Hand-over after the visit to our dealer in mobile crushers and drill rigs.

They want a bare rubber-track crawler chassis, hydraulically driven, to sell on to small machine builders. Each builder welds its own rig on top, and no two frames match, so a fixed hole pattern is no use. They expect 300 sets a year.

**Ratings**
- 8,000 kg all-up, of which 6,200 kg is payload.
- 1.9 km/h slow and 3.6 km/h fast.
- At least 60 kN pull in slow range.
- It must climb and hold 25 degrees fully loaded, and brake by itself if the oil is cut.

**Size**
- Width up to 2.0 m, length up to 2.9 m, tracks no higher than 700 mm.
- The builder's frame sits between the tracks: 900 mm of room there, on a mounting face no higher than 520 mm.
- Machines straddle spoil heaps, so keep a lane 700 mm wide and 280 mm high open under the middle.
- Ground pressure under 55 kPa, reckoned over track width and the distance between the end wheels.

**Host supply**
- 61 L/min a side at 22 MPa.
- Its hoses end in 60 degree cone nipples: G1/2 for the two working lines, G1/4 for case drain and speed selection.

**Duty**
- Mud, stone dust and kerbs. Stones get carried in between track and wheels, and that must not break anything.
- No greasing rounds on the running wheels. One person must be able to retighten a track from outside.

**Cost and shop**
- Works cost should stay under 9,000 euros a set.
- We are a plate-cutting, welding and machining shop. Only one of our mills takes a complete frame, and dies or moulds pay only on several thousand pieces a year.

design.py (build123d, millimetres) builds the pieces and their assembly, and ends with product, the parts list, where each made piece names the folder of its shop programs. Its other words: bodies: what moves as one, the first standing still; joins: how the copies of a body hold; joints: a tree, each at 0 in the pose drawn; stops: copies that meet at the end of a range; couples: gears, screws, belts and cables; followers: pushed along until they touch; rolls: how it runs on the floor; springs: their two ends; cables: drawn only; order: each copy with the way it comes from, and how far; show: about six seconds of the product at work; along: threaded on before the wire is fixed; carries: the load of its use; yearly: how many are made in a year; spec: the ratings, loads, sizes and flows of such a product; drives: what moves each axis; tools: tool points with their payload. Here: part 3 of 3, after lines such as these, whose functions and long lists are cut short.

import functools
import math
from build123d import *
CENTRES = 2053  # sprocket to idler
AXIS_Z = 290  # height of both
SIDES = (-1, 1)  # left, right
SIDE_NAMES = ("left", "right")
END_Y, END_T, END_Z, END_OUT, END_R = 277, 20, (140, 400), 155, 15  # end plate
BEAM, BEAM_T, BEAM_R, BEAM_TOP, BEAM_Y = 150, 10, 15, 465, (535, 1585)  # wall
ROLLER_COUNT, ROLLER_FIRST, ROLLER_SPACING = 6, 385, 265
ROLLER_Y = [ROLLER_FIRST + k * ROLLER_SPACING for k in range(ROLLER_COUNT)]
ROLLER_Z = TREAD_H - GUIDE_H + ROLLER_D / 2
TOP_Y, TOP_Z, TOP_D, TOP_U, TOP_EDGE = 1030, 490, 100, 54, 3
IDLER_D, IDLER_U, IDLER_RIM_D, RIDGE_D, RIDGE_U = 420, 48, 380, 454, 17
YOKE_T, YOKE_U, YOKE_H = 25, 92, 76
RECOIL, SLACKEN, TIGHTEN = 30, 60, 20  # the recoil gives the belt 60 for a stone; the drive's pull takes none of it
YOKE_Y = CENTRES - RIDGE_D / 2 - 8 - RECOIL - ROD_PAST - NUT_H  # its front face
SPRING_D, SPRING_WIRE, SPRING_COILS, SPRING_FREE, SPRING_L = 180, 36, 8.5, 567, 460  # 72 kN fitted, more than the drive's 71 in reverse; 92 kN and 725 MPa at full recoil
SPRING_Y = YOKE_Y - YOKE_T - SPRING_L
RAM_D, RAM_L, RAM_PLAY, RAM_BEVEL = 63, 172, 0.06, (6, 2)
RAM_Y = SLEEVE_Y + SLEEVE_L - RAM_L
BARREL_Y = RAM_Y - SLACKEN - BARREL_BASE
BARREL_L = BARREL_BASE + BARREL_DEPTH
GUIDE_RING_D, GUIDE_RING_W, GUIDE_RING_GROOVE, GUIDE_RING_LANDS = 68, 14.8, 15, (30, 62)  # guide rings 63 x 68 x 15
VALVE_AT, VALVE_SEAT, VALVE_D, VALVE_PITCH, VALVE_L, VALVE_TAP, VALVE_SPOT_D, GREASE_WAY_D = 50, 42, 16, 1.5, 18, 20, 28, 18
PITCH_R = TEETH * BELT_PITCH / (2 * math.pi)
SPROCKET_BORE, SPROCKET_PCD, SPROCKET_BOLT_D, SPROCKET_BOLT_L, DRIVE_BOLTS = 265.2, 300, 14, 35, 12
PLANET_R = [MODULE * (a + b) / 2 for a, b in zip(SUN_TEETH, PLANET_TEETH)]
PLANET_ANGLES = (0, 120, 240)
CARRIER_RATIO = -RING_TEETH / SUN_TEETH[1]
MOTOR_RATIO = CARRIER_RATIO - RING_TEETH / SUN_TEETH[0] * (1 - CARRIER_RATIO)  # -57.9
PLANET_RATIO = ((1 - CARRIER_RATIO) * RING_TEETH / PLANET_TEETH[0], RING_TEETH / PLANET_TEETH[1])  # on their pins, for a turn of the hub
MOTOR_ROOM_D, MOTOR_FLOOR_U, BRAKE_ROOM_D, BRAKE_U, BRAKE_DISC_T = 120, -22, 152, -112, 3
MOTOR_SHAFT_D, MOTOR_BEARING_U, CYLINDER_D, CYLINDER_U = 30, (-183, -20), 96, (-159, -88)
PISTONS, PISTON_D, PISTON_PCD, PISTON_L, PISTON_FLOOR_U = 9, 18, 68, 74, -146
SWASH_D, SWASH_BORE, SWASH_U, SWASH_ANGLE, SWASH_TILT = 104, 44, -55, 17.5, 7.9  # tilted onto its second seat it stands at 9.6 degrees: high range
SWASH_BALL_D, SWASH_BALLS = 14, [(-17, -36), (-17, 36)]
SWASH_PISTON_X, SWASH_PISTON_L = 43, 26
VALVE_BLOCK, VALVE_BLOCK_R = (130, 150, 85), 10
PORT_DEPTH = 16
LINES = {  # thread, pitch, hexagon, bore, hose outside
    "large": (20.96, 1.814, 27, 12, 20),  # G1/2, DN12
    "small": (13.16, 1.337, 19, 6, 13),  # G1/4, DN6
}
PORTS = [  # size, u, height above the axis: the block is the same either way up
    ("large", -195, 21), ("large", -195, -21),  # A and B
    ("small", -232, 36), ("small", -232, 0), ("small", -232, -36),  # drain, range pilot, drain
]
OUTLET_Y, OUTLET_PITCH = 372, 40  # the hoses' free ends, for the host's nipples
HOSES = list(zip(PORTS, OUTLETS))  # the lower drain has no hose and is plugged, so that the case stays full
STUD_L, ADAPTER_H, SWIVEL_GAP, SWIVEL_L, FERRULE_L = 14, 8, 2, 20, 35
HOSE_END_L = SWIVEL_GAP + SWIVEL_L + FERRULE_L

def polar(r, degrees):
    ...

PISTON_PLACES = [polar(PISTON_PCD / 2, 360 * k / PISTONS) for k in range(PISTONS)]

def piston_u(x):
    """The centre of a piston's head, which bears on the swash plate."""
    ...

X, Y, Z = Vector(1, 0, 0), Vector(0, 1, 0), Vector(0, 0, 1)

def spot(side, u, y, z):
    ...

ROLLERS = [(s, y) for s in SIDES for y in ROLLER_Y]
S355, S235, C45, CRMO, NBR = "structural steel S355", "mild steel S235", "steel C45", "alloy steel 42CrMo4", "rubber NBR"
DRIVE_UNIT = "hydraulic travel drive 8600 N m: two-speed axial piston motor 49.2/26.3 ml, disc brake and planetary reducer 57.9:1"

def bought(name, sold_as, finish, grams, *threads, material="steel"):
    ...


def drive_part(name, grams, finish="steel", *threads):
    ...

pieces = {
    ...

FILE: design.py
    **drive_part("Cylinder block", 2550), **drive_part("Piston", 110), **drive_part("Motor bearing inner", 70), **drive_part("Motor bearing outer", 130),
    **drive_part("Motor shaft seal", 25, "black rubber"), **drive_part("Brake plate", 230), **drive_part("Brake disc", 180, "bronze"), **drive_part("Brake piston", 1800),
    **drive_part("Brake spring", 400, "blackened steel"), **drive_part("Main bearing inner", 750), **drive_part("Main bearing outer", 1150), **drive_part("Ring nut", 460),
    **drive_part("Case seal ring", 480, "blackened steel"), **drive_part("Hub seal ring", 480, "blackened steel"), **drive_part("Planet carrier", 2190),
    **bought("Case toric", DRIVE_UNIT, "black rubber", 21, material=NBR), **bought("Hub toric", DRIVE_UNIT, "black rubber", 21, material=NBR),
    **drive_part("Input planet", 890), **drive_part("Output planet", 1610), **drive_part("Input needle bearing", 28, "brass"), **drive_part("Output needle bearing", 150, "brass"),
}


def one(piece, k):
    return f"{piece}-{k + 1}"


def share(k, **counts):
    """The copies of unit k, where each unit has so many of each piece."""
    return [one(piece.replace("_", " "), k * n + i) for piece, n in counts.items() for i in range(n)]


def put(copies, way, travel):
    return {"put": copies if isinstance(copies, list) else [copies], "from": list(way), "travel": travel}


def lead(copies, *moves):
    return {"put": copies, "path": [list(move) for move in moves]}


def hinge(name, on, side, y, z):
    return {"name": name, "type": "hinge", "on": on, "moves": name, "at": spot(side, 0, y, z), "axis": [-1, 0, 0]}


def wheel_steps(k, shaft, ends):
    """Bushes, shaft, seals, end pieces, pins and plug of roller or idler k; it is filled with oil before the plug goes in."""
    ways, steps = (-X, X), []
    steps += [put(one("Bush", 2 * k + i), ways[i], 60) for i in (0, 1)] + [put(shaft, X, 200)]
    for i, way in enumerate(ways):
        n = 2 * k + i
        seal = share(n, Turning_toric=1, Turning_seal_ring=1, Fixed_seal_ring=1, Fixed_toric=1)
        steps += [put(one("O-ring", n), way, 50), put(seal, way, 60), put(ends[i], way, 70), put(one("Spring pin", n), Z, 80)]
        joins.extend([[one("Spring pin", n), ends[i], "press"], [one("Spring pin", n), shaft, "press"], [one("Fixed toric", n), ends[i], "press"]])
    return steps + [put(one("Oil plug", k), X, 20)]


PAYLOAD_KG, DRIVE_TORQUE = 6200, 8600
IDLER_THRUST = round(2 * DRIVE_TORQUE * 1000 / PITCH_R, -3)  # N, with the drive stalled in reverse
SPRING_RATE = 81500 * SPRING_WIRE**4 / (8 * (SPRING_D - SPRING_WIRE) ** 3 * SPRING_COILS)  # N/mm
GREASE_BAR = round(10 * SPRING_RATE * (SPRING_FREE - SPRING_L + RECOIL) / (math.pi * RAM_D**2 / 4), -1)  # at full recoil

bodies, joints, joins, couples, followers, stops, springs, cables, drives, flows = {"frame": []}, [], [], [], [], [], [], [], [], []
frame_steps, fitting_steps, last_steps = [], [], []
IN_DRIVE = dict(
    Drive_case=1, Valve_block=1, Valve_plate=1, Swash_plate=1, Swash_ball=2, Swash_piston=1, Motor_shaft=1, Sun_shaft=1,
    Cylinder_block=1, Piston=PISTONS, Motor_bearing_inner=2, Motor_bearing_outer=2, Motor_shaft_seal=1,
    Brake_plate=3, Brake_disc=2, Brake_piston=1, Brake_spring=1, Main_bearing_inner=2, Main_bearing_outer=2, Ring_nut=1, Case_seal_ring=1, Hub_seal_ring=1, Drive_hub=1,
    Case_toric=1, Hub_toric=1, Drive_end_cover=1, Planet_carrier=1, Input_planet=3, Output_planet=3, Input_needle_bearing=3, Output_needle_bearing=3,
)

for k, (side, name) in enumerate(zip(SIDES, SIDE_NAMES)):
    out, own = X * side, lambda piece: one(piece, k)
    wall, track, sprocket = f"{name.capitalize()} channel-1", own("Track"), f"{name} sprocket"

    # Side frame, MAG welded; the rails are tapped, the drive's seat is machined and the frame is painted once the beams are on
    seat, bars = "Motor plate-1" if side > 0 else "Left motor plate-1", share(k, Guide_bar=4)
    inside = share(k, Spring_bulkhead=1, Diaphragm=2, Ring_diaphragm=2, Drive_rib=1, Guide_bar=4, Upper_web=2)
    joins += [[copy, wall, "weld"] for copy in inside + share(k, Roller_rail=2, End_plate=1, Roller_post=1, Beam_cap=2, Gusset=4) + share(0, Cross_beam=2)]
    joins += [[copy, own("End plate"), "weld"] for copy in [seat, *share(k, Roller_rail=2, Housing_band=1, Drive_rib=1)]]
    joins += [[copy, own("Housing band"), "weld"] for copy in [seat, *share(k, Cover_tab=3)]]
    joins += [[copy, one("Cross beam", b), "weld"] for b in (0, 1) for copy in share(2 * k + b, Beam_cap=1, Gusset=2)]
    rails = share(k, Roller_rail=2)[::side]  # inboard, outboard
    joins += [[copy, own("Drive rib"), "weld"] for copy in (one("Diaphragm", 2 * k), rails[0])]
    for i, rail in enumerate(rails):
        lower, upper = one("Lower web", 2 * k + i), one("Upper web", 2 * k + i)
        joins += [[copy, rail, "weld"] for copy in [lower, *share(k, Ring_diaphragm=2)]] + [[lower, bars[2 * i], "weld"], [upper, bars[2 * i + 1], "weld"]]
    frame_steps.append({"group": f"{name} side frame", "steps": [
        {"put": [wall]}, put(share(k, Spring_bulkhead=1, Diaphragm=2, Ring_diaphragm=2), -Z, 220), put(bars, Y, 530), put(share(k, Upper_web=2, Lower_web=2), Y, 530),
        put(share(k, Roller_rail=2), -Z, 50), put(own("Drive rib"), -Z, 240), put(own("Roller post"), Z, 30),
        put(own("End plate"), -Y, 30), put(seat, -Y, 30), put(own("Housing band"), -out, 230), put(share(k, Cover_tab=3), -out, 40),
    ]})

    # Travel drive and sprocket. Power runs from the pistons through both planetary stages to the hub; the couples count back from the hub
    motor, carrier = f"{name} motor", f"{name} carrier"
    bodies[sprocket] = share(k, Sprocket=1, Sprocket_bolt=DRIVE_BOLTS, Drive_hub=1, Drive_end_cover=1, Hub_seal_ring=1, Hub_toric=1, Main_bearing_outer=2)
    bodies[motor] = share(k, Motor_shaft=1, Sun_shaft=1, Cylinder_block=1, Brake_disc=2, Motor_bearing_inner=2)
    bodies[carrier] = share(k, Planet_carrier=1, Input_needle_bearing=3)
    joints += [hinge(body, "frame", side, 0, AXIS_Z) for body in (sprocket, motor, carrier)]
    for stage, (piece, on) in enumerate((("Input planet", carrier), ("Output planet", "frame"))):
        for i, angle in enumerate(PLANET_ANGLES):
            body, (y, z) = f"{name} {piece.lower()} {i + 1}", polar(PLANET_R[stage], angle)
            bodies[body] = [one(piece, 3 * k + i)]
            joints.append(hinge(body, on, side, y, AXIS_Z + side * z))
            couples.append({"follows": body, "drive": sprocket, "ratio": PLANET_RATIO[stage], "between": [*bodies[body], own("Drive hub")], "unit": True})
    couples += [
        {"follows": motor, "drive": f"{name} input planet 1", "ratio": MOTOR_RATIO / PLANET_RATIO[0], "between": [own("Sun shaft"), one("Input planet", 3 * k)], "unit": True},
        {"follows": carrier, "drive": f"{name} output planet 1", "ratio": CARRIER_RATIO / PLANET_RATIO[1], "between": [own("Planet carrier"), one("Output planet", 3 * k)], "unit": True},
    ]
    for i, (y, z) in enumerate(PISTON_PLACES):
        body, stroke = f"{name} piston {i + 1}", [piston_u(way * PISTON_PCD / 2) - piston_u(y) for way in (-1, 1)]
        bodies[body] = [one("Piston", PISTONS * k + i)]
        joints.append({"name": body, "type": "slide", "on": motor, "moves": body, "at": spot(side, CYLINDER_U[1], y, AXIS_Z + side * z), "axis": list(out), "range": [stroke[0] - 0.5, stroke[1] + 0.5]})
        followers.append({"joint": body, "between": [*bodies[body], own("Swash plate")], "toward": 1})
    swash, pusher, pivot = f"{name} swash plate", f"{name} swash piston", SWASH_BALLS[0][0]
    bodies[swash], bodies[pusher] = [own("Swash plate")], [own("Swash piston")]
    joints += [
        {"name": swash, "type": "hinge", "on": "frame", "moves": swash, "at": spot(side, MOTOR_FLOOR_U, pivot, AXIS_Z), "axis": [0, 0, side], "range": [0, SWASH_TILT], "holds_by": "load"},
        {"name": pusher, "type": "slide", "on": "frame", "moves": pusher, "at": spot(side, MOTOR_FLOOR_U, SWASH_PISTON_X, AXIS_Z), "axis": list(-out), "range": [-0.5, (SWASH_PISTON_X - pivot) * math.tan(math.radians(SWASH_TILT)) + 0.5]},
    ]
    stops += [{"joint": swash, "at": angle, "between": [own("Swash plate"), own("Drive case")]} for angle in (0, SWASH_TILT)]
    followers.append({"joint": pusher, "between": [own("Swash piston"), own("Swash plate")], "toward": 1})
    # In low range, as drawn: 8600 N m at 125 degrees a second (1.9 km/h). High range gives 4600 N m at 236 (3.6 km/h)
    drives.append({"joint": sprocket, "by": [own("Drive case"), own("Drive hub")], "rated": DRIVE_TORQUE, "peak": DRIVE_TORQUE, "speed": 125, "brake": True})
    fitting_steps += [
        put(share(k, **IN_DRIVE), out, 280), put(share(k, Drive_screw=DRIVE_BOLTS), -out, 270), put(own("Sprocket"), out, 200), put(share(k, Sprocket_bolt=DRIVE_BOLTS), out, 50),
    ]

    # Hoses: every joint is reached through the motor cover or from between the belts
    fitting_steps += [
        lead(share(k, Large_adapter=2, Small_adapter=2, Drain_plug=1), Y * 45, -out * 140), lead(share(k + len(SIDES), Large_hose_end=2, Small_hose_end=2), -Y * 130, -out * 160),
        lead(share(k, Large_hose_end=2, Small_hose_end=2), Y * 20, -out * 140),
        lead([own("Hose grommet")], -Y * 25, -out * 160),
    ]
    joins.append([own("Hose grommet"), own("End plate"), "press"])

    # Bottom rollers
    for i, y in enumerate(ROLLER_Y):
        n, body = ROLLER_COUNT * k + i, f"{name} roller {i + 1}"
        halves = share(n, Roller_half=2)
        bodies[body] = share(n, Roller_half=2, Bush=2, Turning_seal_ring=2, Turning_toric=2)
        joints.append(hinge(body, "frame", side, y, ROLLER_Z))
        couples.append({"follows": body, "drive": sprocket, "between": [halves[0], own("Sprocket")], "belt": track})
        joins += [[*halves, "weld"]] + [[one(piece, 2 * n + j), halves[j], "press"] for piece in ("Bush", "Turning toric") for j in (0, 1)]
        fitting_steps += [
            {"group": body, "steps": [{"put": halves[:1]}, put(halves[1], X, 20), *wheel_steps(n, one("Roller shaft", n), share(n, Roller_collar=2))]},
            put(f"@{body}", -Z, 120), put(share(n, Roller_bolt=4), -Z, 60),
        ]

    # Top roller
    body, inner, outer = f"{name} top roller", share(k, Bearing_inner=2), share(k, Bearing_outer=2)
    bodies[body] = share(k, Top_roller=1, Bearing_outer=2, Bearing_spacer=1, Circlip=1, Lip_seal=1)
    joints.append(hinge(body, "frame", side, TOP_Y, TOP_Z))
    couples.append({"follows": body, "drive": sprocket, "between": [own("Top roller"), own("Sprocket")], "belt": track})
    joins += [[copy, own("Top roller shaft"), "press"] for copy in inner] + [[copy, own("Top roller"), "press"] for copy in [*outer, own("Lip seal")]] + [[own("Circlip"), own("Top roller"), "snap"]]
    fitting_steps += [
        {"group": body, "steps": [
            {"put": [own("Top roller shaft")]}, put([inner[0], outer[0]], -out, 70), put(own("Bearing spacer"), out, 70), put([inner[1], outer[1]], out, 30),
            put(own("Top roller"), out, 110), put(own("Circlip"), -out, 60), put(own("Lip seal"), -out, 50),
        ]},
        put(f"@{body}", out, 40), put(own("Top roller bolt"), -out, 40),
    ]

    # Idler and tensioner: grease moves the ram, and the spring lets the yoke recoil along its rod. A press closes the spring while its nut is run on.
    n, idler, tension, recoil = len(ROLLERS) + k, f"{name} idler", f"{name} tension", f"{name} recoil"
    bodies[tension] = share(k, Ram=1, Seat_sleeve=1, Spring_seat=1, Stop_tube=1, Tie_rod_nut=1)
    bodies[recoil] = share(k, Yoke_plate=1, Yoke_arm=2, Slide_block=2, Block_screw=4, Idler_shaft=1) + share(n, Fixed_seal_ring=2, Fixed_toric=2, Spring_pin=2, Oil_plug=1, **{"O-ring": 2})
    bodies[idler] = [own("Idler wheel"), *share(n, Bush=2, Turning_seal_ring=2, Turning_toric=2)]
    joints += [
        {"name": tension, "type": "slide", "on": "frame", "moves": tension, "at": spot(side, 0, BARREL_Y + BARREL_L - GUIDE_RING_LANDS[0], AXIS_Z), "axis": [0, 1, 0], "range": [-SLACKEN, TIGHTEN], "holds_by": "load"},
        {"name": recoil, "type": "slide", "on": tension, "moves": recoil, "at": spot(side, 0, YOKE_Y, AXIS_Z), "axis": [0, 1, 0], "range": [-RECOIL, 0]},
        hinge(idler, recoil, side, CENTRES, AXIS_Z),
    ]
    stops += [
        {"joint": tension, "at": -SLACKEN, "between": [own("Ram"), own("Grease barrel")]},
        {"joint": recoil, "at": -RECOIL, "between": [own("Yoke plate"), own("Stop tube")]}, {"joint": recoil, "at": 0, "between": [own("Yoke plate"), own("Tie rod nut")]},
    ]
    springs.append({"copy": own("Recoil spring"), "from": [tension, spot(side, 0, SPRING_Y, AXIS_Z)], "to": [recoil, spot(side, 0, YOKE_Y - YOKE_T, AXIS_Z)]})
    couples.append({"follows": idler, "drive": sprocket, "between": [own("Idler wheel"), own("Sprocket")], "belt": track})
    joins += [[copy, own("Idler wheel"), "press"] for copy in share(n, Bush=2, Turning_toric=2)] + [[copy, own("Yoke plate"), "weld"] for copy in share(k, Yoke_arm=2)]
    joins += [[copy, own("Seat sleeve"), "press"] for copy in share(k, Ram=1, Spring_seat=1, Stop_tube=1)]
    joins += [[copy, own("Grease barrel"), "press"] for copy in share(k, Barrel_pin=1, Wiper=1, **{"U-cup": 1})] + [[copy, own("Grease barrel"), "snap"] for copy in share(k, Guide_ring=2)]
    fitting_steps += [
        {"group": f"{name} yoke", "steps": [{"put": [own("Yoke plate")]}, put(share(k, Yoke_arm=2), Y, 20)]},
        {"group": f"{name} cylinder", "steps": [
            {"put": [own("Grease barrel")]}, *[put(copy, Y, 90) for copy in share(k, Guide_ring=2)[::-1]], put(own("U-cup"), Y, 40), put(own("Wiper"), Y, 20),
            put(own("Barrel pin"), -Y, 70), put(own("Bonded seal"), out, 20), put(own("Grease valve"), out, 30),
        ]},
        {"group": f"{name} spring guide", "steps": [{"put": [own("Seat sleeve")]}, put(own("Spring seat"), Y, 200), put(own("Stop tube"), Y, 20)]},
        {"group": f"{name} adjuster", "steps": [
            {"put": [f"@{name} spring guide"]}, put(own("Ram"), -Y, 570), put(own("Recoil spring"), Y, 540), put(f"@{name} yoke", Y, 80),
            put(own("Tie rod nut"), Y, 50), put(f"@{name} cylinder", -Y, 120),
        ]},
        {"group": idler, "steps": [
            {"put": [own("Idler wheel")]}, *wheel_steps(n, own("Idler shaft"), share(k, Slide_block=2)), put(f"@{name} adjuster", -Y, 260),
            put(share(2 * k, Block_screw=2), -X, 50), put(share(2 * k + 1, Block_screw=2), X, 50),
        ]},
        put(f"@{idler}", Y, 1130),
    ]

    last_steps += [
        {"put": [track], "in_place": "wound"}, put(own("Motor cover"), -out, 30), put(share(k, Cover_screw=3), -out, 30),
        put(own("Tensioner cover"), out, 30), put(share(k + 3, Cover_screw=2), out, 30),
    ]

    # Supply: the host's pump, 61 L/min a side at 22 MPa, through lines A and B (DN12, 275 bar) to the motor's counterbalance valve, which also lifts the brake.
    # On both sides the upper of them drives forward. Range pilot (DN6, 35 bar) to the range spool, which lets oil to the swash piston; case drain (DN6, 2 bar at most)
    # from the upper drain port to the tank. The host's stop button cuts the oil, and the springs set both brakes.
    # The hoses are EN 857 2SC, whose least radii are 130 and 75: each leaves its ferrule straight and makes an S of 150 and 100 or more.
    # Their front ends are free, so that they take up their tolerance and their change of length under pressure; the host clamps its own hoses beyond a bend.
    for (size, u, height), (far_u, z) in HOSES:
        ahead, start, end, d = [0, 1, 0], VALVE_BLOCK[0] / 2 + ADAPTER_H + HOSE_END_L, OUTLET_Y - HOSE_END_L, LINES[size][4]
        way = [(u, start, AXIS_Z + height), (u, start + 1.5 * d, AXIS_Z + height), (far_u, END_Y, z), (far_u, end, z)]
        cables.append({"d": d, "finish": "black rubber", "through": [["frame", spot(side, *point), ahead] for point in way]})
        if height == PORTS[0][2]:
            oil = {"of": "hydraulic oil", "bar": 220, "bore": 10}
            flows += [
                {**oil, "in": spot(side, far_u, OUTLET_Y - SWIVEL_GAP - 4, z), "out": spot(side, far_u, end + 4, z)},
                {**oil, "in": spot(side, u, start - 4, AXIS_Z + height), "out": spot(side, u, VALVE_BLOCK[0] / 2 - PORT_DEPTH - 8, AXIS_Z + height)},
            ]
    flows.append({"of": "grease", "bar": GREASE_BAR, "bore": 3, "in": spot(side, VALVE_SEAT + 25, BARREL_Y + VALVE_AT, AXIS_Z), "out": spot(side, 0, RAM_Y - SLACKEN / 2, AXIS_Z)})

product = {
    "name": "Rubber-track crawler undercarriage, 8 t",
    "yearly": 300,
    "pieces": pieces, "bodies": bodies, "joins": joins, "joints": joints, "stops": stops, "couples": couples, "followers": followers, "springs": springs, "cables": cables, "drives": drives,
    "rolls": {"along": [0, 1, 0], "wheels": [[f"{name} sprocket", one("Sprocket", k)] for k, name in enumerate(SIDE_NAMES)]},
    "tools": [{"on": "Cross beam-1", "at": [0, sum(BEAM_Y) / 2, BEAM_TOP], "payload_kg": PAYLOAD_KG}],
    "carries": [{"on": share(0, Cross_beam=2), "newtons": round(9.81 * PAYLOAD_KG, -2)}],
    "order": [
        *frame_steps, {"put": ["@left side frame"]}, put(share(0, Cross_beam=2), X, 100), put("@right side frame", X, 100),
        put(share(0, Beam_cap=4), Z, 30), put(share(0, Gusset=8), -Z, 40), *fitting_steps, *last_steps,
    ],
    "show": [
        {"move": {"left tension": -SLACKEN, "right tension": -SLACKEN}, "seconds": 0.5},
        {"move": {"left tension": 0, "right tension": 0}, "seconds": 0.7},
        {"move": {"roll": 900}, "seconds": 2.5},
        {"move": {"left recoil": -RECOIL, "right recoil": -RECOIL}, "seconds": 0.4},
        {"move": {"left recoil": 0, "right recoil": 0, "left swash plate": SWASH_TILT, "right swash plate": SWASH_TILT}, "seconds": 0.4},
        {"move": {"roll": 0}, "seconds": 1.5},
    ],
    "spec": {
        "size": [1800, 2612, None], "grams": 1800000,
        "loads": [{"on": "Idler wheel-1", "newtons": IDLER_THRUST, "way": [0, -1, 0], "at": spot(-1, 0, CENTRES + IDLER_D / 2, AXIS_Z)}, {"in": "Grease barrel-1", "bar": GREASE_BAR}],
        "mates": [["Large hose end-5", "G1/2"], ["Small hose end-5", "G1/4"]], "flows": flows,
    },
}
